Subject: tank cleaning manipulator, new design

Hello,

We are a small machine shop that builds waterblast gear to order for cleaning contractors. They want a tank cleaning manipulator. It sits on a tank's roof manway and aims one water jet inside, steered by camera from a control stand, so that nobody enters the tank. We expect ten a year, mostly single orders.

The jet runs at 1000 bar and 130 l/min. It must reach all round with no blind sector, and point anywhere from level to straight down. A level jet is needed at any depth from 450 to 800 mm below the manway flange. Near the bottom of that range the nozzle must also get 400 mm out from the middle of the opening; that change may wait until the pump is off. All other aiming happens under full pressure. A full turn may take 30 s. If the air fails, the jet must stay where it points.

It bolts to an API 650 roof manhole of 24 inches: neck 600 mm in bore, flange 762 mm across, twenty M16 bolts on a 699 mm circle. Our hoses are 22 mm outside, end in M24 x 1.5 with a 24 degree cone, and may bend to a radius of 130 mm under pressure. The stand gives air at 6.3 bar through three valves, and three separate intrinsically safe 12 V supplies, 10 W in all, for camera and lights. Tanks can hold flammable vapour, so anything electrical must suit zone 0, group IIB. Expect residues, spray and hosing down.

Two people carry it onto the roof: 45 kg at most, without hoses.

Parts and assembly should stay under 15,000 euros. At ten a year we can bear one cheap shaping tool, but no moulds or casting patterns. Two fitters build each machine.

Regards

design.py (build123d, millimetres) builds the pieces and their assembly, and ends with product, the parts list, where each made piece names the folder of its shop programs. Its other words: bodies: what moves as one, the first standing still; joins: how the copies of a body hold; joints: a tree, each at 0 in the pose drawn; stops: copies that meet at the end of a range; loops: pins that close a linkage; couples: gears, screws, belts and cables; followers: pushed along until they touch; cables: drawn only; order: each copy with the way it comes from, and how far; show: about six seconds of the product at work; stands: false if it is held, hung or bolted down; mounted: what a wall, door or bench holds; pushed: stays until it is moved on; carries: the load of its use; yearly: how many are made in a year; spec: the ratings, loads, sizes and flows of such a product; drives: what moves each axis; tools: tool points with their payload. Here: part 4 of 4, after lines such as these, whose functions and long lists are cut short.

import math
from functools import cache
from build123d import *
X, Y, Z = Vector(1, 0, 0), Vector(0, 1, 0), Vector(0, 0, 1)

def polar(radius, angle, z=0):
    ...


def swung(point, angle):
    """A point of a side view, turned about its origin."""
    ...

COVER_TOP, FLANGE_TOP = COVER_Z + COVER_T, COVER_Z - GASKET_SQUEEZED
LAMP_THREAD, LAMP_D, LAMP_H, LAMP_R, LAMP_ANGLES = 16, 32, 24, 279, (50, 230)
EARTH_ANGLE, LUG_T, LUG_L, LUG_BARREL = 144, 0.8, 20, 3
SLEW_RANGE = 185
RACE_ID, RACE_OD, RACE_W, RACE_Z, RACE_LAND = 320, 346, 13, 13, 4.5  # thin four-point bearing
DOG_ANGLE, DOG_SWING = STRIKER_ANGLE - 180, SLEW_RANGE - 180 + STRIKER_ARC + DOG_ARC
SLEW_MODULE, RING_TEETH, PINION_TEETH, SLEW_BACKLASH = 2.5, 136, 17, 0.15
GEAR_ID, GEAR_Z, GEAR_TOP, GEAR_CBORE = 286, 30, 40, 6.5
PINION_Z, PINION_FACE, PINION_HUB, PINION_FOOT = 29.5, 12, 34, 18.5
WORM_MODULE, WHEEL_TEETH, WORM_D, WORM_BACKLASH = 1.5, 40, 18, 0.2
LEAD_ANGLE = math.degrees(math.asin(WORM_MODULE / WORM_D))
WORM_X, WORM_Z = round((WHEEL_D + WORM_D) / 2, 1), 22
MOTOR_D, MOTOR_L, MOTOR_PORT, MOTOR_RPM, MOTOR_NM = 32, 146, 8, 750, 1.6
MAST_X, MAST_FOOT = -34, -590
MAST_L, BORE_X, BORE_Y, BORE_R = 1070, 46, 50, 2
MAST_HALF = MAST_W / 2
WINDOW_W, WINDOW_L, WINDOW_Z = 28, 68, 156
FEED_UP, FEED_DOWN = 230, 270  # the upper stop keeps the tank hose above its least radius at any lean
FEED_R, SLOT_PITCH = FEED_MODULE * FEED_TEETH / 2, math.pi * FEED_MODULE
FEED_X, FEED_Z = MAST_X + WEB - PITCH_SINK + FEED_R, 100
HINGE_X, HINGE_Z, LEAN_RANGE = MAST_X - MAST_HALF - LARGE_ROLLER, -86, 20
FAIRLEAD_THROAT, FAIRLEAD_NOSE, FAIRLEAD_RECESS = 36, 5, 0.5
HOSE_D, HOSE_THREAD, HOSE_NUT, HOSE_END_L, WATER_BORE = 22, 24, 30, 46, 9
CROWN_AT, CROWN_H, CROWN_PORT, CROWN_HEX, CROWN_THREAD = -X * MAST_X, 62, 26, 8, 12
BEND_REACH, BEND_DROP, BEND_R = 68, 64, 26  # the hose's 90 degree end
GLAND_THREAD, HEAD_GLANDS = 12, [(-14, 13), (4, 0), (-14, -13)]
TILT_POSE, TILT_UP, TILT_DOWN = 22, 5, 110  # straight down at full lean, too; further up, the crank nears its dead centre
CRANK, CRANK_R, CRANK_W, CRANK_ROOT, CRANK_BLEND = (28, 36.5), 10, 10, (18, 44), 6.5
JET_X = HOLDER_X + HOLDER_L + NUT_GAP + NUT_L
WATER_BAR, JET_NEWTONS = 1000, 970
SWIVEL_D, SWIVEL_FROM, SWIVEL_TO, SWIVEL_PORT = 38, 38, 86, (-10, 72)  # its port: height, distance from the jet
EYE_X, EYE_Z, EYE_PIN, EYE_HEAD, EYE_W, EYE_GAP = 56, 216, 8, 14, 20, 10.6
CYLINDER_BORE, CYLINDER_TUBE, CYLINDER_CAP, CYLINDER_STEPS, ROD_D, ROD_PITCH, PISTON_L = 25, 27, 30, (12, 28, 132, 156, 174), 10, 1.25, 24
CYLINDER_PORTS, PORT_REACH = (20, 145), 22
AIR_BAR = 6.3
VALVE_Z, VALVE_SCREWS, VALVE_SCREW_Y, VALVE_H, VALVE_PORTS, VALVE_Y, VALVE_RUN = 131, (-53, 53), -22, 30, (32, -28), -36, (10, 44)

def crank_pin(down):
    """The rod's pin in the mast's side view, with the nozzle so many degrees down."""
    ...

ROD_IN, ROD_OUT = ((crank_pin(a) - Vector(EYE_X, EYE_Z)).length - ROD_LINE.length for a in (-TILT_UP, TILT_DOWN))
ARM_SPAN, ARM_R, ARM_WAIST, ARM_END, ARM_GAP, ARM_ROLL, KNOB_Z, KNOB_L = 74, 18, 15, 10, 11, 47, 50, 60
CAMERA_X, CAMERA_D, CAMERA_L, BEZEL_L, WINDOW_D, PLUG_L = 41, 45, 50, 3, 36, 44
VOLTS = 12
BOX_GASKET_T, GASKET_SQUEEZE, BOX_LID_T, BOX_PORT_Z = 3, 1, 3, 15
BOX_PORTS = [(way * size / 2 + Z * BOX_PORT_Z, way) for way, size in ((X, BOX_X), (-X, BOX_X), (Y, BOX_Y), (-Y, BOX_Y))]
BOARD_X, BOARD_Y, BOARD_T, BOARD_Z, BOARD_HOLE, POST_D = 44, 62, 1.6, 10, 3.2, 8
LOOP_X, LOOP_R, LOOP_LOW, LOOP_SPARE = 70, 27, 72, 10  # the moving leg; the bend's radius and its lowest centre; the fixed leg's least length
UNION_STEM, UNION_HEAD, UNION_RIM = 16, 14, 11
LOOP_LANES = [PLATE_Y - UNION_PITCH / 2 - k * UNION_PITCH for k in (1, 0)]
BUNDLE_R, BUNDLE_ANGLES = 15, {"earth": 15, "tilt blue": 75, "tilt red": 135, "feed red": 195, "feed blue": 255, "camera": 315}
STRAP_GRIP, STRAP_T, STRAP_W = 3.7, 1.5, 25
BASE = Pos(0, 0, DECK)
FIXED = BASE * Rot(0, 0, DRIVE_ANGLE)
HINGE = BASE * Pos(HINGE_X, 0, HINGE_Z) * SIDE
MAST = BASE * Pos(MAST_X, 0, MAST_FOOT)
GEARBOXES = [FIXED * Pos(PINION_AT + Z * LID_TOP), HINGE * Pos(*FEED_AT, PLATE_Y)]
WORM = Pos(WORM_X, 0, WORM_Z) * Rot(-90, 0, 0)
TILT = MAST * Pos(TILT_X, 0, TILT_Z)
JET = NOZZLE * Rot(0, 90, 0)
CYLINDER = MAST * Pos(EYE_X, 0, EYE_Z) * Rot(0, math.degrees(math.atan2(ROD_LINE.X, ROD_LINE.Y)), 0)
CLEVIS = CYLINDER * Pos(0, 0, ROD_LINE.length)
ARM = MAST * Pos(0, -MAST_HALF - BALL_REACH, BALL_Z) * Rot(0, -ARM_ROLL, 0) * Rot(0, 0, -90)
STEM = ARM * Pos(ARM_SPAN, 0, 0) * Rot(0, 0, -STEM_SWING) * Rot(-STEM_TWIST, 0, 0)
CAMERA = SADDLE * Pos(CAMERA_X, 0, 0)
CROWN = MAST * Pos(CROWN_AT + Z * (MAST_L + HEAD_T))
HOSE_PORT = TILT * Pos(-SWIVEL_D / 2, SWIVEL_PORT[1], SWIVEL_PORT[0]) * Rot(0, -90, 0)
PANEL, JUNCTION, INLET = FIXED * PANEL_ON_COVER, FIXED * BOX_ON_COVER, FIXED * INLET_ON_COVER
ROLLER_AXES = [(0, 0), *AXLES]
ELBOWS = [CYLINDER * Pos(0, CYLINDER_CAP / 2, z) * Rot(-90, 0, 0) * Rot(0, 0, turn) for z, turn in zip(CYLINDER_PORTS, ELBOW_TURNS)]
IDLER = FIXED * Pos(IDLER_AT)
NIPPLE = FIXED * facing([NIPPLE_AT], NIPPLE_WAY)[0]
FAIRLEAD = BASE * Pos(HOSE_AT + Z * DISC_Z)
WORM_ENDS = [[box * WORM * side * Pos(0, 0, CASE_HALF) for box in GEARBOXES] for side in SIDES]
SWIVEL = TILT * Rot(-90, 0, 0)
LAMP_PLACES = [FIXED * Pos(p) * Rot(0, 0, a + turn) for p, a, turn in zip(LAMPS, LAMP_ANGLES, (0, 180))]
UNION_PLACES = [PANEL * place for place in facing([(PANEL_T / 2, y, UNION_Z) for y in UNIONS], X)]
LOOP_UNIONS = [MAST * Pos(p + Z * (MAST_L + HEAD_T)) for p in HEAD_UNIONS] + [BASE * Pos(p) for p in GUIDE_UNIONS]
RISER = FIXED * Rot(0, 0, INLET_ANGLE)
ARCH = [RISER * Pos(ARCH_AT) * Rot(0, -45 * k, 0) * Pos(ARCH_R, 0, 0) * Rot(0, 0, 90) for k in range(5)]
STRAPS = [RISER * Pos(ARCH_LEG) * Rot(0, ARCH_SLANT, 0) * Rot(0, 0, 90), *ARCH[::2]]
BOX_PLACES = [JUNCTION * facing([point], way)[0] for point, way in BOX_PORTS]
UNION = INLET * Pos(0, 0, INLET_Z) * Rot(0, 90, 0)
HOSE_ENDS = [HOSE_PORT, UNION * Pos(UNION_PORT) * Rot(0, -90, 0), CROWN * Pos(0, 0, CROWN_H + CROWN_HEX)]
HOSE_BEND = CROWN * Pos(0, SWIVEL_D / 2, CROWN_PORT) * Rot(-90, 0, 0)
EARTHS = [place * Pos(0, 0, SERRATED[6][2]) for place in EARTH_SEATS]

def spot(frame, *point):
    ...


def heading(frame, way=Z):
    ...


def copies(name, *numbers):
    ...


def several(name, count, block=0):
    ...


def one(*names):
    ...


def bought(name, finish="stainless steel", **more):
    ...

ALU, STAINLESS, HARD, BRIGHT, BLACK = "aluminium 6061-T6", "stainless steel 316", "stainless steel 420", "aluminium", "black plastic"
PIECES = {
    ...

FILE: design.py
    "Clamp washer": bought("thick washer DIN 7989 for M12, 13.5 x 24 x 8, 200 HV", material=STAINLESS),
    "Earth lug": bought("crimp ring terminal M6, 2.5 mm2", "chrome", material="copper"),
    **{name: bought(size, "black rubber", material="rubber FKM") for name, size in {
        "Cover O-ring": "ORING 352x3", "Lance O-ring": "ORING 10.5x1.5", "Tip O-ring": "ORING 7x1.5", "Swivel O-ring": "ORING 9x1.5"}.items()},
    **{name: bought("GLAND M12", BLACK) for name in ("Mast gland", "Box gland")},
    **{name: bought(size) for size, names in {
        "BEARING 6004": ("Shaft bearing outer", "Shaft bearing inner"), "BEARING 6804": ("Lid bearing outer", "Lid bearing inner"),
        "ISO7089 M3": ("Fairlead washer",), "ISO7089 M5": ("Guide washer",),
        "ISO7089 M6": ("Earth washer",), "ISO7089 M12": ("Hinge washer",), "ISO7089 M16": ("Flange washer",),
        "ISO4017 M6x10": ("Earth screw",), "ISO4017 M6x50": ("Arm bolt",), "ISO4017 M12x130": ("Clamp bolt",), "ISO4017 M16x45": ("Flange bolt",),
        "ISO4032 M16": ("Flange nut",), "ISO4032 M12": ("Clamp nut",), "ISO7040 M12": ("Hinge nut",), "DIN1587 M6": ("Dome nut",),
        "ISO4035 M10x1.25": ("Rod nut",), "DIN6799 7": ("Pin clip",), "ISO4026 M5x6": ("Pinion set screw",), "TAPPING 3.5x16": ("Guard screw",),
        "ISO4762 M3x6": ("Board screw",), "ISO4762 M3x8": ("Fairlead screw",), "ISO4762 M5x16": ("Guide screw",),
        "ISO4762 M4x12": ("Box lid screw", "Gearbox lid screw", "Worm cap screw", "Motor screw"),
        "ISO4762 M4x16": ("Collar screw",), "ISO4762 M4x25": ("Tie screw",), "ISO4762 M4x35": ("Valve screw",),
        "ISO4762 M5x10": ("Panel screw",), "ISO4762 M5x12": ("Box screw", "Stop screw", "Feed drive screw"), "ISO4762 M5x20": ("Camera screw",), "ISO4762 M5x35": ("Slew drive screw",),
        "ISO4762 M6x12": ("Bracket screw", "Mast cap screw"), "ISO4762 M6x16": ("Gear screw",), "ISO4762 M6x20": ("Quadrant screw", "Slew swivel screw"),
        "ISO4762 M6x25": ("Cheek screw",), "ISO4762 M6x55": ("Ring bolt",), "ISO4762 M8x16": ("Foot screw", "Inlet screw", "Lock screw"),
        "ISO10642 M5x10": ("Ball base screw",), "ISO10642 M6x16": ("Axle screw",),
        "ISO10642 M6x20": ("Housing screw", "Spine screw", "Handle screw")}.items() for name in names},
}

DRIVE_NAMES = ("slew", "feed")
SHAFTS = one("Slew shaft", "Feed shaft")
EARTH_STACK = ("serrated washer", "lug", "washer", "screw")
ROLLERS = several("Large roller", 4) + several("Small roller", 4)
ROLLER_BUSHES = several("Large roller bush", 4) + several("Small roller bush", 4)


def gearbox_case(k):
    return [f"{name}-{k + 1}" for name in ("Gearbox housing", "Gearbox lid", "Shaft seal", "Worm cap", "Air motor", "Shaft bearing outer", "Lid bearing outer")] + [
        c for name, count in (("Gearbox lid screw", 4), ("Worm cap screw", 4), ("Motor screw", 4), ("Worm bearing outer", 2), ("Worm shim", 2)) for c in several(name, count, k)]


def on_shaft(k):
    return [f"{name}-{k + 1}" for name in ("Wheel key", "Worm wheel", "Wheel hub", "Shaft bearing inner", "Lid bearing inner", "Pinion set screw")]


BODIES = {
    "base": one("Manway neck", "Cover"),
    "turret": one("Disc", "Slew bearing inner", "Inner shim", "Ring gear", "Tie bar", "Hinge pin", "Near quadrant", "Far quadrant")
    + several("Gear screw", 12) + several("Cheek screw", 6) + several("Quadrant screw", 6) + several("Fairlead screw", 4) + several("Fairlead washer", 4)
    + [c for name in ("Hose fairlead", "Cheek", "Cheek dowel", "Tie screw", "Hinge washer", "Hinge nut", "Lock screw") for c in several(name, 2)],
    "dog": one("Stop dog"),
    "slew idler": one("Slew idler", "Slew idler bush"),
    "slew shaft": one("Slew shaft", "Slew pinion", "Slew key") + on_shaft(0),
    "slew worm": one("Worm", "Motor rotor") + several("Worm bearing inner", 2),
    "carriage": one("Spine", "Drive plate", "Idler plate", "Idler bush", "Pinion guard", "Clamp bolt", "Clamp nut") + several("Guard screw", 2) + several("Clamp washer", 2) + several("Hinge bush", 2)
    + one("Axle") + several("Eccentric axle", 2) + several("Axle screw", 6) + several("Spine screw", 4) + several("Feed drive screw", 4) + gearbox_case(1)
    + one("Tube guide") + several("Guide washer", 3) + several("Guide screw", 3) + copies("Motor union", 7, 8) + copies("Union nut", 9, 10),
    "feed shaft": one("Feed shaft", "Feed pinion", "Feed key") + on_shaft(1),
    "feed worm": ["Worm-2", "Motor rotor-2"] + several("Worm bearing inner", 2, 1),
    **{f"roller {k + 1}": list(pair) for k, pair in enumerate(zip(ROLLERS, ROLLER_BUSHES))},
    "mast": one("Mast", "Mast cap", "Lifting eye", "Slew swivel body", "Hose bend", "Foot", "Cylinder bracket", "Clevis pin", "Pin clip", "Lock valve", "Ball base")
    + several("Mast gland", 3) + several("Stop screw", 4) + several("Valve collet", 4) + [f"Earth {name}-2" for name in EARTH_STACK]
    + copies("Motor union", 5, 6) + copies("Union nut", 7, 8)
    + [c for name in ("Mast cap screw", "Mast cap washer", "Slew swivel screw", "Slew swivel washer", "Stop block", "Foot screw", "Foot washer", "Tilt bush", "Bracket screw", "Valve screw", "Ball base screw")
       for c in several(name, 2)],
    "jumper end": ["Slew swivel shaft-1", "Hose end-3", "Hose strap-4"],
    "tank hose end": one("Swivel body", "Hose end"),
    "nozzle": one("Nozzle block", "Trunnion pin", "Straightener", "Lance", "Clamp collar", "Collar screw", "Nozzle holder", "Tip O-ring", "Orifice", "Nozzle nut", "Swivel O-ring", "Swivel shaft")
    + several("Lance O-ring", 2),
    "cylinder": one("Cylinder") + several("Air elbow", 2),
    "rod": one("Piston rod", "Rod nut", "Rod clevis") + ["Clevis pin-2", "Pin clip-2"],
    "camera arm": several("Arm half", 2) + one("Arm bolt", "Arm knob"),
    "camera": one("Ball stud", "Camera holder", "Camera", "Camera bezel", "Camera window", "Camera plug") + several("Camera screw", 2),
}

# Slew bearing, inner rings on the output shafts, bushes and seals are drawn at their nominal sizes; their makers' tolerances give the press
JOINS = [
    ["Slew bearing outer-1", "Slew housing-1", "press"], ["Slew bearing inner-1", "Disc-1", "press"],
    ["Lid dowel-1", "Slew housing-1", "press"], ["Slew idler pin-1", "Slew housing-1", "press"], ["Slew idler bush-1", "Slew idler-1", "press"], ["Idler bush-1", "Idler plate-1", "press"],
    ["Clamp collar-1", "Lance-1", "clamp"],
    *([f"Lamp lens-{k}", f"Lamp-{k}", "glue"] for k in (1, 2)),  # cemented in by the lamp's maker
    *([bush, roller_copy, "press"] for roller_copy, bush in zip(ROLLERS, ROLLER_BUSHES)),
    *([f"{piece}-{k}", host, "press"] for k in (1, 2) for piece, host in (
        ("Cheek dowel", f"Cheek-{k}"), ("Hinge bush", "Spine-1"), ("Tilt bush", "Foot-1"), ("Shaft seal", f"Gearbox housing-{k}"), ("Shaft bearing inner", SHAFTS[k - 1]),
        ("Lid bearing inner", SHAFTS[k - 1]), ("Shaft bearing outer", f"Gearbox housing-{k}"), ("Lid bearing outer", f"Gearbox lid-{k}"))),
    *([f"Worm bearing {ring}-{2 * k + n}", f"{host}-{k + 1}", "press"] for k in (0, 1) for n in (1, 2) for ring, host in (("inner", "Worm"), ("outer", "Gearbox housing"))),
]


def hinge(name, on, moves, frame, way=Z, **more):
    return {"name": name, "type": "hinge", "on": on, "moves": moves, "at": spot(frame), "axis": heading(frame, way), **more}


JOINTS = [
    hinge("slew", "base", "turret", BASE * Pos(0, 0, RACE_Z + RACE_W / 2), range=[-SLEW_RANGE, SLEW_RANGE]),
    hinge("lean", "turret", "carriage", HINGE, range=[0, LEAN_RANGE], holds_by=["Clamp washer-1", "Near quadrant-1"]),
    {"name": "feed", "type": "slide", "on": "carriage", "moves": "mast", "at": spot(BASE, MAST_X, 0, FEED_Z), "axis": [0, 0, -1], "range": [-FEED_UP, FEED_DOWN]},
    hinge("tilt", "mast", "nozzle", TILT, Y, range=[-TILT_UP - TILT_POSE, TILT_DOWN - TILT_POSE]),
    hinge("cylinder swing", "mast", "cylinder", CYLINDER, Y, range=[-5, 5]),
    {"name": "stroke", "type": "slide", "on": "cylinder", "moves": "rod", "at": spot(CYLINDER, 0, 0, CYLINDER_STEPS[2]), "axis": heading(CYLINDER), "range": [ROD_IN, ROD_OUT]},
    hinge("stop dog", "turret", "dog", BASE * Pos(0, 0, GEAR_TOP), range=[-DOG_SWING, DOG_SWING]),
    hinge("slew swivel", "mast", "jumper end", CROWN * Pos(0, 0, CROWN_H - 13)),  # the jumper hose holds it still while the mast slews under it
    hinge("tilt swivel", "nozzle", "tank hose end", SWIVEL * Pos(0, 0, SWIVEL_FROM + 11), slack=True),  # only the tank hose holds it, so that it follows the loop
    hinge("slew idler", "base", "slew idler", IDLER * Pos(0, 0, PINION_Z + PINION_FACE / 2)),
    *(hinge(f"{name} shaft", on, f"{name} shaft", box * Pos(0, 0, WORM_Z)) for name, on, box in zip(DRIVE_NAMES, ("base", "carriage"), GEARBOXES)),
    *(hinge(f"{name} worm", on, f"{name} worm", box * WORM) for name, on, box in zip(DRIVE_NAMES, ("base", "carriage"), GEARBOXES)),
    *(hinge(f"roller {2 * k + n + 1}", "carriage" if k else "turret", f"roller {2 * k + n + 1}", HINGE * Pos(*at, side * MAST_HALF * 0.8))
      for k, at in enumerate(ROLLER_AXES) for n, side in enumerate((1, -1))),
    # Both are balls that the one knob clamps; each is listed by its swing in the gap between the jaws
    hinge("arm fold", "mast", "camera arm", ARM, range=[-100, 84], holds_by=["Arm half-1", "Ball base-1"]),
    hinge("camera aim", "camera arm", "camera", ARM * Pos(ARM_SPAN, 0, 0), range=[-54, 193], holds_by=["Arm half-1", "Ball stud-1"]),
]

SLEW_RATIO = RING_TEETH / PINION_TEETH
WORM_FRICTION, MESH_YIELD = 0.06, 0.9
WORM_YIELD = math.tan(math.radians(LEAD_ANGLE)) / math.tan(math.radians(LEAD_ANGLE) + math.atan(WORM_FRICTION / math.cos(math.radians(20))))
SHAFT_NM, SHAFT_RPM = MOTOR_NM * WHEEL_TEETH * WORM_YIELD, MOTOR_RPM / WHEEL_TEETH
PISTON_NEWTONS = AIR_BAR / 10 * math.pi / 4 * (CYLINDER_BORE ** 2 - ROD_D ** 2)
STALL = 1.4


def rod_lever(down):
    """How far the rod's line passes from the tilt axis."""
    return abs(swung(CRANK, -down).cross((crank_pin(down) - Vector(EYE_X, EYE_Z)).normalized()).Z)


LEVERS = [rod_lever(down) for down in range(-TILT_UP, TILT_DOWN + 1)]


def drive(joint, by, rated, speed, peak, brake):
    return {"joint": joint, "by": by, "rated": round(rated), "peak": round(peak * rated), "speed": round(speed), "brake": brake}


def run(body, frame, corners, radius):
    """Points of a line that runs straight from corner to corner and bends at that radius."""
    corners = [Vector(*c) for c in corners]
    ways = [(b - a).normalized() for a, b in zip(corners, corners[1:])]
    points = [(corners[0], ways[0])]
    for corner, before, after in zip(corners[1:], ways, ways[1:]):
        reach = radius * math.tan(math.radians(before.get_angle(after)) / 2)
        points += [(corner - before * reach, before), (corner + after * reach, after)]
    points.append((corners[-1], ways[-1]))
    kept = [p for p, q in zip(points, points[1:]) if (p[0] - q[0]).length > 0.5] + points[-1:]
    return [[body, spot(frame, p), heading(frame, way)] for p, way in kept]


def end(body, frame, z, way=Z):
    return [[body, spot(frame, 0, 0, z), heading(frame, way)]]


def free(body, frame, *rows):
    return [[body, spot(frame, *row[:3]), heading(frame, Vector(*row[3:]).normalized())] for row in rows]


def cable(d, finish, *parts):
    return {"d": d, "finish": finish, "through": [point for part in parts for point in part]}


TUBES = {1: "red plastic", -1: "blue plastic"}


def motor_line(k, port, *before, straight=15):
    body, motor = ("base", "carriage")[k], WORM_ENDS[0][k] * Pos(port * MOTOR_PORT, 4, 0)
    return cable(8, TUBES[port], *before, end(body, motor, MOTOR_L + straight, -Z), end(body, motor, MOTOR_L - 10, -Z))


def down_the_mast(gland, *corners):
    return run("mast", MAST, [(*HEAD_GLANDS[gland], MAST_L + 60), *corners], 19)


VALVE_IN, VALVE_OUT = MAST_HALF + VALVE_RUN[0] - 1, MAST_HALF + VALVE_RUN[1] + 1
UPPER_PORT, LOWER_PORT = (VALVE_Z + z for z in VALVE_PORTS)
BOARD_EDGE = [JUNCTION * Pos(way.X * BOARD_X / 2, way.Y * BOARD_Y / 2, BOX_PORT_Z) for _, way in BOX_PORTS]


def from_board(port):
    way = BOX_PORTS[port][1]
    return end("base", BOARD_EDGE[port], 0, way) + end("base", BOX_PLACES[port], 26 if port else -5)


def from_panel(union):
    return end("base", UNION_PLACES[union], -8, -Z) + end("base", UNION_PLACES[union], -30, -Z)


def with_jumper(line=None):
    """The jumper hose's arch, or a line that is strapped to it."""
    at = polar(BUNDLE_R, BUNDLE_ANGLES[line]) if line else Vector()
    leg = [point for s in (-1, 1) for point in end("base", STRAPS[0] * Pos(at), s * STRAP_W / 2)]
    return leg + [point for k, place in enumerate(ARCH) for point in end("base" if k < 3 else "jumper end", place * Pos(at), 0)]


def feed_lines(lane, port, rise, slack, arch):
    """One way of the feed motor's air, as three tubes: with the jumper to the cap, by the rolling loop to the guide, and over to the motor."""
    head, shelf, y, low = LOOP_UNIONS[lane], LOOP_UNIONS[2 + lane], LOOP_LANES[lane], LOOP_LOW + FEED_DOWN / 2
    loop = [point for k in range(5) for point in end("carriage", BASE * Pos(LOOP_X + LOOP_R, y, low) * Rot(0, -45 * k, 0) * Pos(-LOOP_R, 0, 0), 0, -Z)]
    return [
        cable(8, TUBES[port], from_panel(2 + lane), free("base", RISER, rise), with_jumper("feed red" if port > 0 else "feed blue"), free("mast", BASE, slack),
              end("mast", head, UNION_HEAD + 10, -Z), end("mast", head, UNION_HEAD - 10, -Z)),
        cable(8, TUBES[port], end("mast", head, 10 - UNION_STEM, -Z), end("mast", head, -UNION_STEM - 5, -Z), loop, end("carriage", shelf, 10 - UNION_STEM)),
        motor_line(1, port, end("carriage", shelf, UNION_HEAD - 10), end("carriage", shelf, UNION_HEAD + 5), free("carriage", BASE, arch), straight=76)]


# Water: 1000 bar, 130 l/min from the pump to the inlet union on the cover, by the jumper hose to the slew swivel, and by the tank hose to the tilt swivel.
# Both are four-spiral hose that bends to a radius of 130 under pressure, with a whip check at each end. The tank hose travels with the mast and slides in the fairlead,
# which keeps its loop 50 or more from the neck. Cut to 1470 between its sleeves, and no shorter, it bends to 137 at the feed's upper stop and full lean.
# Air: 6.3 bar from three spring-centred valves at the control stand to the six unions; 8 mm tube to each motor and its brake (4 l/s), 6 mm by the lock valve to the cylinder.
# No line goes round the mast. All that cross the slew are strapped to the jumper hose, and turn half a turn each way about it between its last strap and the mast's cap.
# From the cap the feed motor's tubes roll in their guide, at a radius of 27 or more over the whole feed; guide and mast lean and slew together.
# Power: three separate intrinsically safe supplies at the stand (Ex ia IIB, 12 V, 0.47 A each) and a barrier in the video pair, by one cable to the socket.
# On the board J1 feeds J2 and the camera (4 W, with its video pair), J5 feeds J3 and one lamp, J6 feeds J4 and the other (3 W each). Nothing on it stores energy.
# The stand's stop button vents the air, which puts both brakes on, and opens the pump's dump valve.
# The green wire bonds the mast to the cover's earth screw, which takes the tank's lead. Serrated washers cut through the anodising there
# and at the mast's foot, cap and slew swivel; the tank hose's steel spirals and the tilt swivel carry the bond on to the nozzle.
# The arches are as long as the lines need at the ends of slew, lean and feed together; in use they lie as slack loops
CABLES = [
    cable(HOSE_D, "black rubber", end("mast", HOSE_BEND * Pos(0, BEND_DROP - 3, 0), BEND_REACH, Y), end("mast", HOSE_BEND * Pos(0, BEND_DROP + 20, 0), BEND_REACH, Y),
          free("turret", FAIRLEAD, (28, -3, 62, -0.3, 0.05, -1), (0, 0, FAIRLEAD_NOSE, -0.6, 0, -0.8)), free("turret", BASE, (-182, 85, -80, -1, -0.1, -0.5)),
          free("mast", BASE, (-365, 33, -470, 0.45, 0.07, -0.9)), end("tank hose end", HOSE_PORT, HOSE_END_L + 20, -Z), end("tank hose end", HOSE_PORT, HOSE_END_L - 3, -Z)),
    cable(HOSE_D, "black rubber", end("base", HOSE_ENDS[1], HOSE_END_L - 3), end("base", HOSE_ENDS[1], HOSE_END_L + 20), with_jumper(),
          end("jumper end", HOSE_ENDS[2], HOSE_END_L + 20, -Z), end("jumper end", HOSE_ENDS[2], HOSE_END_L - 3, -Z)),
    motor_line(0, 1, from_panel(0), free("base", FIXED, (-40, 225, 70, 1, 0.25, 0.1), (215, 275, 72, 1, 0, 0))),
    motor_line(0, -1, from_panel(1), free("base", FIXED, (-50, 205, 82, 1, 0.25, 0.1), (210, 258, 80, 1, 0, -0.1))),
    *feed_lines(0, -1, (259, -89, 179, 0.9, 0.1, 1), (98, 8, 720, 0.2, 0, -1), (94, -32, 425, -0.7, -0.7, 0)),
    *feed_lines(1, 1, (231, -85, 147, 0.5, 0.35, 1), (80, 62, 720, 0.2, 0, -1), (116, -17, 430, -0.4, -1, 0.1)),
    cable(6, "blue plastic", from_panel(4), free("base", RISER, (222, -88, 118, 0.5, 0.4, 1)), with_jumper("tilt blue"),
          down_the_mast(1, (*HEAD_GLANDS[1], UPPER_PORT + 40), (-8, 4, UPPER_PORT - 4), (-2, VALVE_Y, UPPER_PORT), (VALVE_IN, VALVE_Y, UPPER_PORT))),
    cable(6, "red plastic", from_panel(5), free("base", RISER, (240, -78, 108, 0.5, 0.4, 1)), with_jumper("tilt red"),
          down_the_mast(0, (*HEAD_GLANDS[0], LOWER_PORT + 50), (-3, VALVE_Y - 2, LOWER_PORT + 36), (3, VALVE_Y, LOWER_PORT), (VALVE_IN, VALVE_Y, LOWER_PORT))),
    cable(6, "blue plastic", free("mast", MAST, (VALVE_OUT, VALVE_Y, UPPER_PORT, 1, 0, 0), (VALVE_OUT + 8, VALVE_Y, UPPER_PORT, 1, 0, 0), (92, -18, 134, 0.1, 0.55, -0.8)),
          free("cylinder", ELBOWS[1], (17, 0, PORT_REACH - CYLINDER_CAP / 2, -1, 0, 0), (7, 0, PORT_REACH - CYLINDER_CAP / 2, -1, 0, 0))),
    cable(6, "red plastic", free("mast", MAST, (VALVE_OUT, VALVE_Y, LOWER_PORT, 1, 0, 0), (VALVE_OUT + 8, VALVE_Y, LOWER_PORT, 1, 0, 0), (88, -12, 122, -0.3, 0.7, 0.7)),
          free("cylinder", ELBOWS[0], (17, 0, PORT_REACH - CYLINDER_CAP / 2, -1, 0, 0), (7, 0, PORT_REACH - CYLINDER_CAP / 2, -1, 0, 0))),
    cable(4.5, "black rubber", from_board(1), free("base", JUNCTION, (-84, -6, 55, 0, -0.2, 1)), with_jumper("camera"),
          down_the_mast(2, (*HEAD_GLANDS[2], WINDOW_Z + 10), (-8, -46, WINDOW_Z - 16), (-42, -54, 106)),
          run("camera", MAST, [(-92, -84, 76), *(spot(MAST.inverse() * CAMERA, 0, 0, CAMERA_L / 2 + PLUG_L + z) for z in (40, -4))], 14)),
    cable(4, "black rubber", from_board(3), free("base", FIXED, *((*polar(255, a, COVER_TOP + 6), *polar(1, a - 90)) for a in (160, 120, 80))),
          free("base", LAMP_PLACES[0], (0, 40, LAMP_H / 2, 0, -1, 0), (0, 23, LAMP_H / 2, 0, -1, 0))),
    cable(4, "black rubber", from_board(2), free("base", LAMP_PLACES[1], (0, 40, LAMP_H / 2, 0, -1, 0), (0, 23, LAMP_H / 2, 0, -1, 0))),
    cable(4.5, "black rubber", from_board(0)),
    cable(4, "green plastic", free("base", EARTHS[0], (LUG_L - 5, 0, LUG_BARREL, 1, 0, 0), (LUG_L + 4, 0, LUG_BARREL, 1, 0, 0), (50, 0, 35, 0, 0, 1)), free("base", RISER, (280, -20, 205, 0.1, 0.5, 1)),
          with_jumper("earth"), free("mast", EARTHS[1], (90, 0, 15, -1, 0, -0.2), (LUG_L + 4, 0, LUG_BARREL, -1, 0, 0), (LUG_L - 5, 0, LUG_BARREL, -1, 0, 0))),
]


def put(names, frame=BASE, way=Z, travel=40, **more):
    return {"put": names, "from": heading(frame, way), "travel": travel, **more}


def first(*names):
    return {"put": list(names)}


def group(name, *steps):
    return {"group": name, "steps": list(steps)}


def bearing(kind, number):
    return [f"{kind} bearing outer-{number}", f"{kind} bearing inner-{number}"]


def bushed_rollers(numbers, **how):
    """Each roller takes its bush, and then goes in."""
    return [step for k in numbers for step in (group(f"bushed roller {k}", first(ROLLERS[k - 1]), put([ROLLER_BUSHES[k - 1]], way=Y * (-1) ** k)), put([f"@bushed roller {k}"], **how))]


def washered(name):
    """A screw on its serrated washer from each side of the mast."""
    return [put([f"{name} {piece}-{k}"], way=way) for k, way in ((1, -Y), (2, Y)) for piece in ("washer", "screw")]


def gearbox_steps(k, *more):
    """While the shaft is pressed in, a tube backs the bearing's inner ring through the seal's empty seat.
    The seal follows, on a fitting sleeve that covers the pinion's key seat."""
    box, n = GEARBOXES[k], k + 1
    return group(
        f"{DRIVE_NAMES[k]} drive", first(f"Gearbox housing-{n}"), put(bearing("Shaft", n), box),
        group(f"{DRIVE_NAMES[k]} wheel", first(SHAFTS[k]), put([f"Wheel key-{n}"], box, X, 10), put([f"Worm wheel-{n}", f"Wheel hub-{n}"], box)),
        put([f"@{DRIVE_NAMES[k]} wheel"], box, Z, 130), put([f"Shaft seal-{n}"], box, -Z, 90),
        {"put": [f"Worm-{n}"], "path": [[3.4 * v for v in heading(box, X)], [80 * v for v in heading(box, Y)]]},
        put(bearing("Worm", 2 * k + 1), box, Y), put(bearing("Worm", 2 * k + 2), box, -Y),
        put([f"Worm shim-{2 * k + 1}"], box, Y), put([f"Worm shim-{2 * k + 2}"], box, -Y),
        put([f"Worm cap-{n}"], box, -Y), put(several("Worm cap screw", 4, k), box, -Y),
        put([f"Air motor-{n}", f"Motor rotor-{n}"], box, Y), put(several("Motor screw", 4, k), box, Y, 20),
        group(f"{DRIVE_NAMES[k]} gearbox lid", first(f"Gearbox lid-{n}"), put(bearing("Lid", n), box, -Z)),
        put([f"@{DRIVE_NAMES[k]} gearbox lid"], box), put(several("Gearbox lid screw", 4, k), box),
        put(one(("Slew key", "Feed key")[k]), box, X, 10), *more)


ORDER = [
    first("Cover-1"), put(several("Handle", 2)), put(several("Handle screw", 4), way=-Z),

    group("slew ring", first("Slew housing-1"), put(one("Lid dowel")), put(one("Slew idler pin")), put(bearing("Slew", 1), way=-Z), put(one("Inner shim"), way=-Z), put(one("Disc"), way=-Z),
          put(one("Ring gear")), put(several("Gear screw", 12)), put(one("Stop dog")),
          group("bushed idler", first("Slew idler-1"), put(one("Slew idler bush"))), put(["@bushed idler"])),
    put(["@slew ring"]), put(several("Housing screw", 2), way=-Z),
    group("slew head", first("Slew lid-1"), put(one("Lid seal"), way=-Z), put(one("Grease nipple"), NIPPLE)),
    put(["@slew head"], travel=60),
    group("sealed ring", first("Retaining ring-1"), put(one("Rim seal")), put(one("Cover O-ring")), put(one("Outer shim"))),
    put(["@sealed ring"], way=-Z), put(several("Ring washer", 17)), put(several("Ring bolt", 17), travel=60), put(several("Dome nut", 17), way=-Z),
    gearbox_steps(0, put(one("Slew pinion"), way=-Z), put(["Pinion set screw-1"], GEARBOXES[0], X)), put(["@slew drive"], travel=60), put(several("Slew drive screw", 4), travel=50),
    *(step for k in (1, 2) for step in (group(f"cheek {k}", first(f"Cheek-{k}"), put([f"Cheek dowel-{k}"])), put([f"@cheek {k}"], way=-Z))),
    put(several("Cheek screw", 6)), put(one("Tie bar"), way=-Z), put(several("Tie screw", 2)),
    group("carriage", first("Drive plate-1"), gearbox_steps(1), put(["@feed drive"], way=-Y, travel=90), put(several("Feed drive screw", 4), way=-Y),
          put(one("Feed pinion"), way=Y, travel=70), put(["Pinion set screw-2"], way=X),
          *bushed_rollers((3, 7), way=Y), put(["Axle-1", "Eccentric axle-2"], way=Y), put(one("Mast"), way=-X, travel=80),
          *bushed_rollers((5,), way=-X), put(["Eccentric axle-1"], way=Y), put(several("Axle screw", 3), way=-Y),
          group("bushed spine", first("Spine-1"), put(["Hinge bush-1"], way=-Y), put(["Hinge bush-2"], way=Y)),
          put(["@bushed spine"], way=Y), put(several("Spine screw", 2), way=-Y), *bushed_rollers((4, 6, 8), way=Y),
          group("idler side", first("Idler plate-1"), put(one("Idler bush"), way=Y)),
          put(["@idler side"], way=Y), put(several("Axle screw", 3, 1), way=Y), put(several("Spine screw", 2, 1), way=Y),
          put(one("Pinion guard"), way=X, travel=60), put(several("Guard screw", 2), way=Y),
          put(several("Stop block", 2), way=-X), put(several("Stop screw", 4), way=-X),
          group("mast head", first("Mast cap-1"), put(several("Mast gland", 3)), put(one("Lifting eye")), put(one("Slew swivel body", "Slew swivel shaft")),
                put(several("Slew swivel washer", 2), way=-Z), put(several("Slew swivel screw", 2), way=-Z),
                put(copies("Motor union", 5, 6)), put(copies("Union nut", 7, 8), way=-Z)),
          put(["@mast head"]), *washered("Mast cap")),
    put(["@carriage"], travel=650),
    *bushed_rollers((1, 2), way=-X, travel=70), put(one("Hinge pin"), way=-Y, travel=120),
    put(["Hinge washer-1"], way=-Y), put(["Hinge washer-2"], way=Y), put(["Hinge nut-1"], way=-Y), put(["Hinge nut-2"], way=Y),
    put(one("Near quadrant", "Far quadrant"), travel=200), put(several("Quadrant screw", 6), travel=22), put(several("Lock screw", 2), travel=30),
    put(["Clamp washer-1"], way=-Y), put(one("Clamp bolt"), way=-Y, travel=135), put(["Clamp washer-2"], way=Y), put(one("Clamp nut"), way=Y),
    group("tube guide", first("Tube guide-1"), put(copies("Motor union", 7, 8)), put(copies("Union nut", 9, 10), way=-Z, travel=20)),
    {"put": ["@tube guide"], "path": [[0, 0, 30], [0, 120, 0]]}, put(several("Guide washer", 3), way=Y), put(several("Guide screw", 3), way=Y),
    group("nozzle", first("Nozzle block-1"), put(one("Straightener"), JET), put(["Lance O-ring-1"], JET), put(one("Lance"), JET), put(one("Clamp collar"), JET),
          put(["Lance O-ring-2"], JET), put(one("Nozzle holder"), JET), put(one("Collar screw"), JET, -Y), put(one("Tip O-ring"), JET), put(one("Orifice"), JET),
          put(one("Nozzle nut"), JET)),
    group("foot", first("Foot-1"), {"put": ["Tilt bush-1"], "path": [[0, 12, 0], [0, 0, -40]]}, {"put": ["Tilt bush-2"], "path": [[0, -12, 0], [0, 0, -40]]},
          put(["@nozzle"], JET, travel=50), put(one("Trunnion pin"), way=-Y),
          group("tilt swivel", first("Swivel body-1", "Swivel shaft-1"), put(one("Swivel O-ring"), way=-Y)), put(["@tilt swivel"], way=Y)),
    put(["@foot"], way=-Z), *washered("Foot"),
    put(one("Cylinder bracket"), way=X), put(several("Bracket screw", 2), way=X),
    group("cylinder", first("Cylinder-1", "Piston rod-1"), put(one("Rod nut"), CYLINDER), put(one("Rod clevis"), CYLINDER), put(several("Air elbow", 2), way=Y)),
    put(["@cylinder"], way=X, travel=60), put(several("Clevis pin", 2), way=-Y), put(several("Pin clip", 2), CYLINDER, -X, 20),
    put(one("Lock valve") + several("Valve collet", 4), way=-Y), put(several("Valve screw", 2), way=X),
    put(one("Ball base"), way=-Y), put(several("Ball base screw", 2), way=-Y),
    group("camera", first("Camera holder-1"), put(one("Ball stud"), STEM, -X), put(one("Camera", "Camera bezel", "Camera window"), STEM, X),
          put(several("Camera screw", 2), STEM, Y), put(one("Camera plug"), STEM)),
    put(["Arm half-2"], ARM, -Z), put(["@camera"], ARM), put(["Arm half-1"], ARM), put(one("Arm bolt"), ARM, -Z, 60), put(one("Arm knob"), ARM),
    put(one("Inlet bracket")), put(several("Inlet screw", 2)), put(one("Inlet union"), UNION, -Z), put(one("Inlet nut"), UNION),
    *(put([name], place) for name, place in zip(several("Hose end", 3) + one("Hose bend"), HOSE_ENDS + [HOSE_BEND])),
    # The tank hose goes down through the bare hole with its straight end first, and the fairlead closes round it.
    *({"put": names, "path": [[0, 0, 60], [0, 120, 0]]} for names in (["Hose fairlead-1"], ["Hose fairlead-2"], several("Fairlead washer", 4), several("Fairlead screw", 4))),
    *(put([f"Lamp-{k}", f"Lamp lens-{k}"]) for k in (1, 2)),
    put(one("Air panel")), put(several("Panel screw", 2)), put(several("Motor union", 4) + several("Tilt union", 2), PANEL, X), put(several("Union nut", 6), PANEL, -X),
    put(one("Junction box")), put(several("Box screw", 2)), put(one("Board")), put(several("Board screw", 4)),
    *(put([name], place, travel=15) for name, place in zip(one("Supply socket") + several("Box gland", 3), BOX_PLACES)),
    put(one("Box gasket")), put(one("Box lid")), put(several("Box lid screw", 4)),
    *(put([f"Earth {name}-{k + 1}"], place) for k, place in enumerate(EARTHS) for name in EARTH_STACK),
    {"put": several("Hose strap", len(STRAPS)), "in_place": "tied"},
    put(one("Cover gasket"), way=-Z, travel=800), put(one("Manway neck"), way=-Z, travel=800),
    put(several("Flange washer", 20)), put(several("Flange bolt", 20), travel=50), put(several("Flange nut", 20), way=-Z),
]


def aim(seconds, slew=0, lean=0, feed=0, tilt=0):
    return {"move": {"slew": slew, "lean": lean, "feed": feed, "tilt": tilt, "slew swivel": -slew, "tilt swivel": -tilt}, "seconds": seconds}


product = {
    "name": "Tank cleaning manipulator",
    "yearly": 10,
    "pieces": PIECES,
    "bodies": BODIES,
    "joins": JOINS,
    "joints": JOINTS,
    "stops": [
        *({"joint": "stop dog", "at": s * DOG_SWING, "between": ["Stop dog-1", "Ring gear-1"]} for s in (-1, 1)),
        {"joint": "lean", "at": 0, "between": ["Clamp bolt-1", "Near quadrant-1"]},
        {"joint": "lean", "at": LEAN_RANGE, "between": ["Clamp bolt-1", "Near quadrant-1"]},
        {"joint": "feed", "at": -FEED_UP, "between": ["Stop block-1", "Spine-1"]},
        {"joint": "feed", "at": FEED_DOWN, "between": ["Stop block-2", "Eccentric axle-1"]},
        {"joint": "tilt", "at": -TILT_UP - TILT_POSE, "between": ["Nozzle block-1", "Foot-1"]},
    ],
    "loops": [{"between": ["rod", "nozzle"], "at": spot(CLEVIS), "axis": [0, 1, 0]}],
    "couples": [
        {"follows": "slew idler", "drive": "slew", "ratio": -SLEW_RATIO, "between": ["Slew idler-1", "Ring gear-1"]},
        {"follows": "slew shaft", "drive": "slew idler", "ratio": -1, "between": ["Slew pinion-1", "Slew idler-1"]},
        {"follows": "feed shaft", "drive": "feed", "ratio": math.degrees(1 / FEED_R), "between": ["Feed pinion-1", "Mast-1"]},
        *({"follows": f"{name} worm", "drive": f"{name} shaft", "ratio": -WHEEL_TEETH, "between": [f"Worm-{k + 1}", f"Worm wheel-{k + 1}"]} for k, name in enumerate(DRIVE_NAMES)),
        *({"follows": f"roller {k + 1}", "drive": "feed", "friction": True, "between": [roller_copy, "Mast-1"]} for k, roller_copy in enumerate(ROLLERS)),
    ],
    "followers": [{"joint": "stop dog", "between": ["Stop dog-1", "Slew lid-1"], "pushed": True}],
    "drives": [
        drive("slew", ["Air motor-1", "Motor rotor-1"], MESH_YIELD ** 2 * SHAFT_NM * SLEW_RATIO, 6 * SHAFT_RPM / SLEW_RATIO, STALL, True),
        drive("feed", ["Air motor-2", "Motor rotor-2"], MESH_YIELD * SHAFT_NM / FEED_R * 1000, SHAFT_RPM / 30 * math.pi * FEED_R, STALL, True),
        # Pulling, at the crank's worst and best. The jet's line crosses the tilt axis, so the lock valve has only the nozzle's weight to hold.
        drive("tilt", ["Cylinder-1", "Piston rod-1"], PISTON_NEWTONS * min(LEVERS) / 1000, 20, max(LEVERS) / min(LEVERS), False),
    ],
    "tools": [{"on": "Nozzle nut-1", "at": spot(JET, 0, 0, JET_X), "payload_kg": 0}],  # it lifts nothing: its load is the jet's reaction, under "carries"
    "carries": [{"on": ["Nozzle nut-1"], "newtons": JET_NEWTONS, "way": heading(JET, -Z)}],
    "cables": CABLES,
    "order": ORDER,
    "show": [
        {"light": True, "seconds": 0.3},
        aim(1.2, feed=180, tilt=70),
        aim(1.5, slew=110, feed=180, tilt=10),
        aim(2, slew=-80, feed=-220, tilt=-26),
        aim(1.2, slew=-80, lean=20, feed=-60, tilt=30),  # the lean is set by hand, with the jet off
        aim(1.3),
    ],
    "stands": False,
    "mounted": one("Manway neck") + several("Flange bolt", 20),
    "spec": {
        "grams": 32000,
        "volts": VOLTS,
        "watts": 10,
        "flows": [{"of": "water", "bar": WATER_BAR, "in": spot(HOSE_PORT, 0, 0, HOSE_END_L - 6), "out": spot(JET, 0, 0, JET_X - 1), "bore": 2.5}],
        "loads": [{"in": name, "bar": WATER_BAR} for name in one("Nozzle block", "Lance", "Nozzle holder")],
    },
}
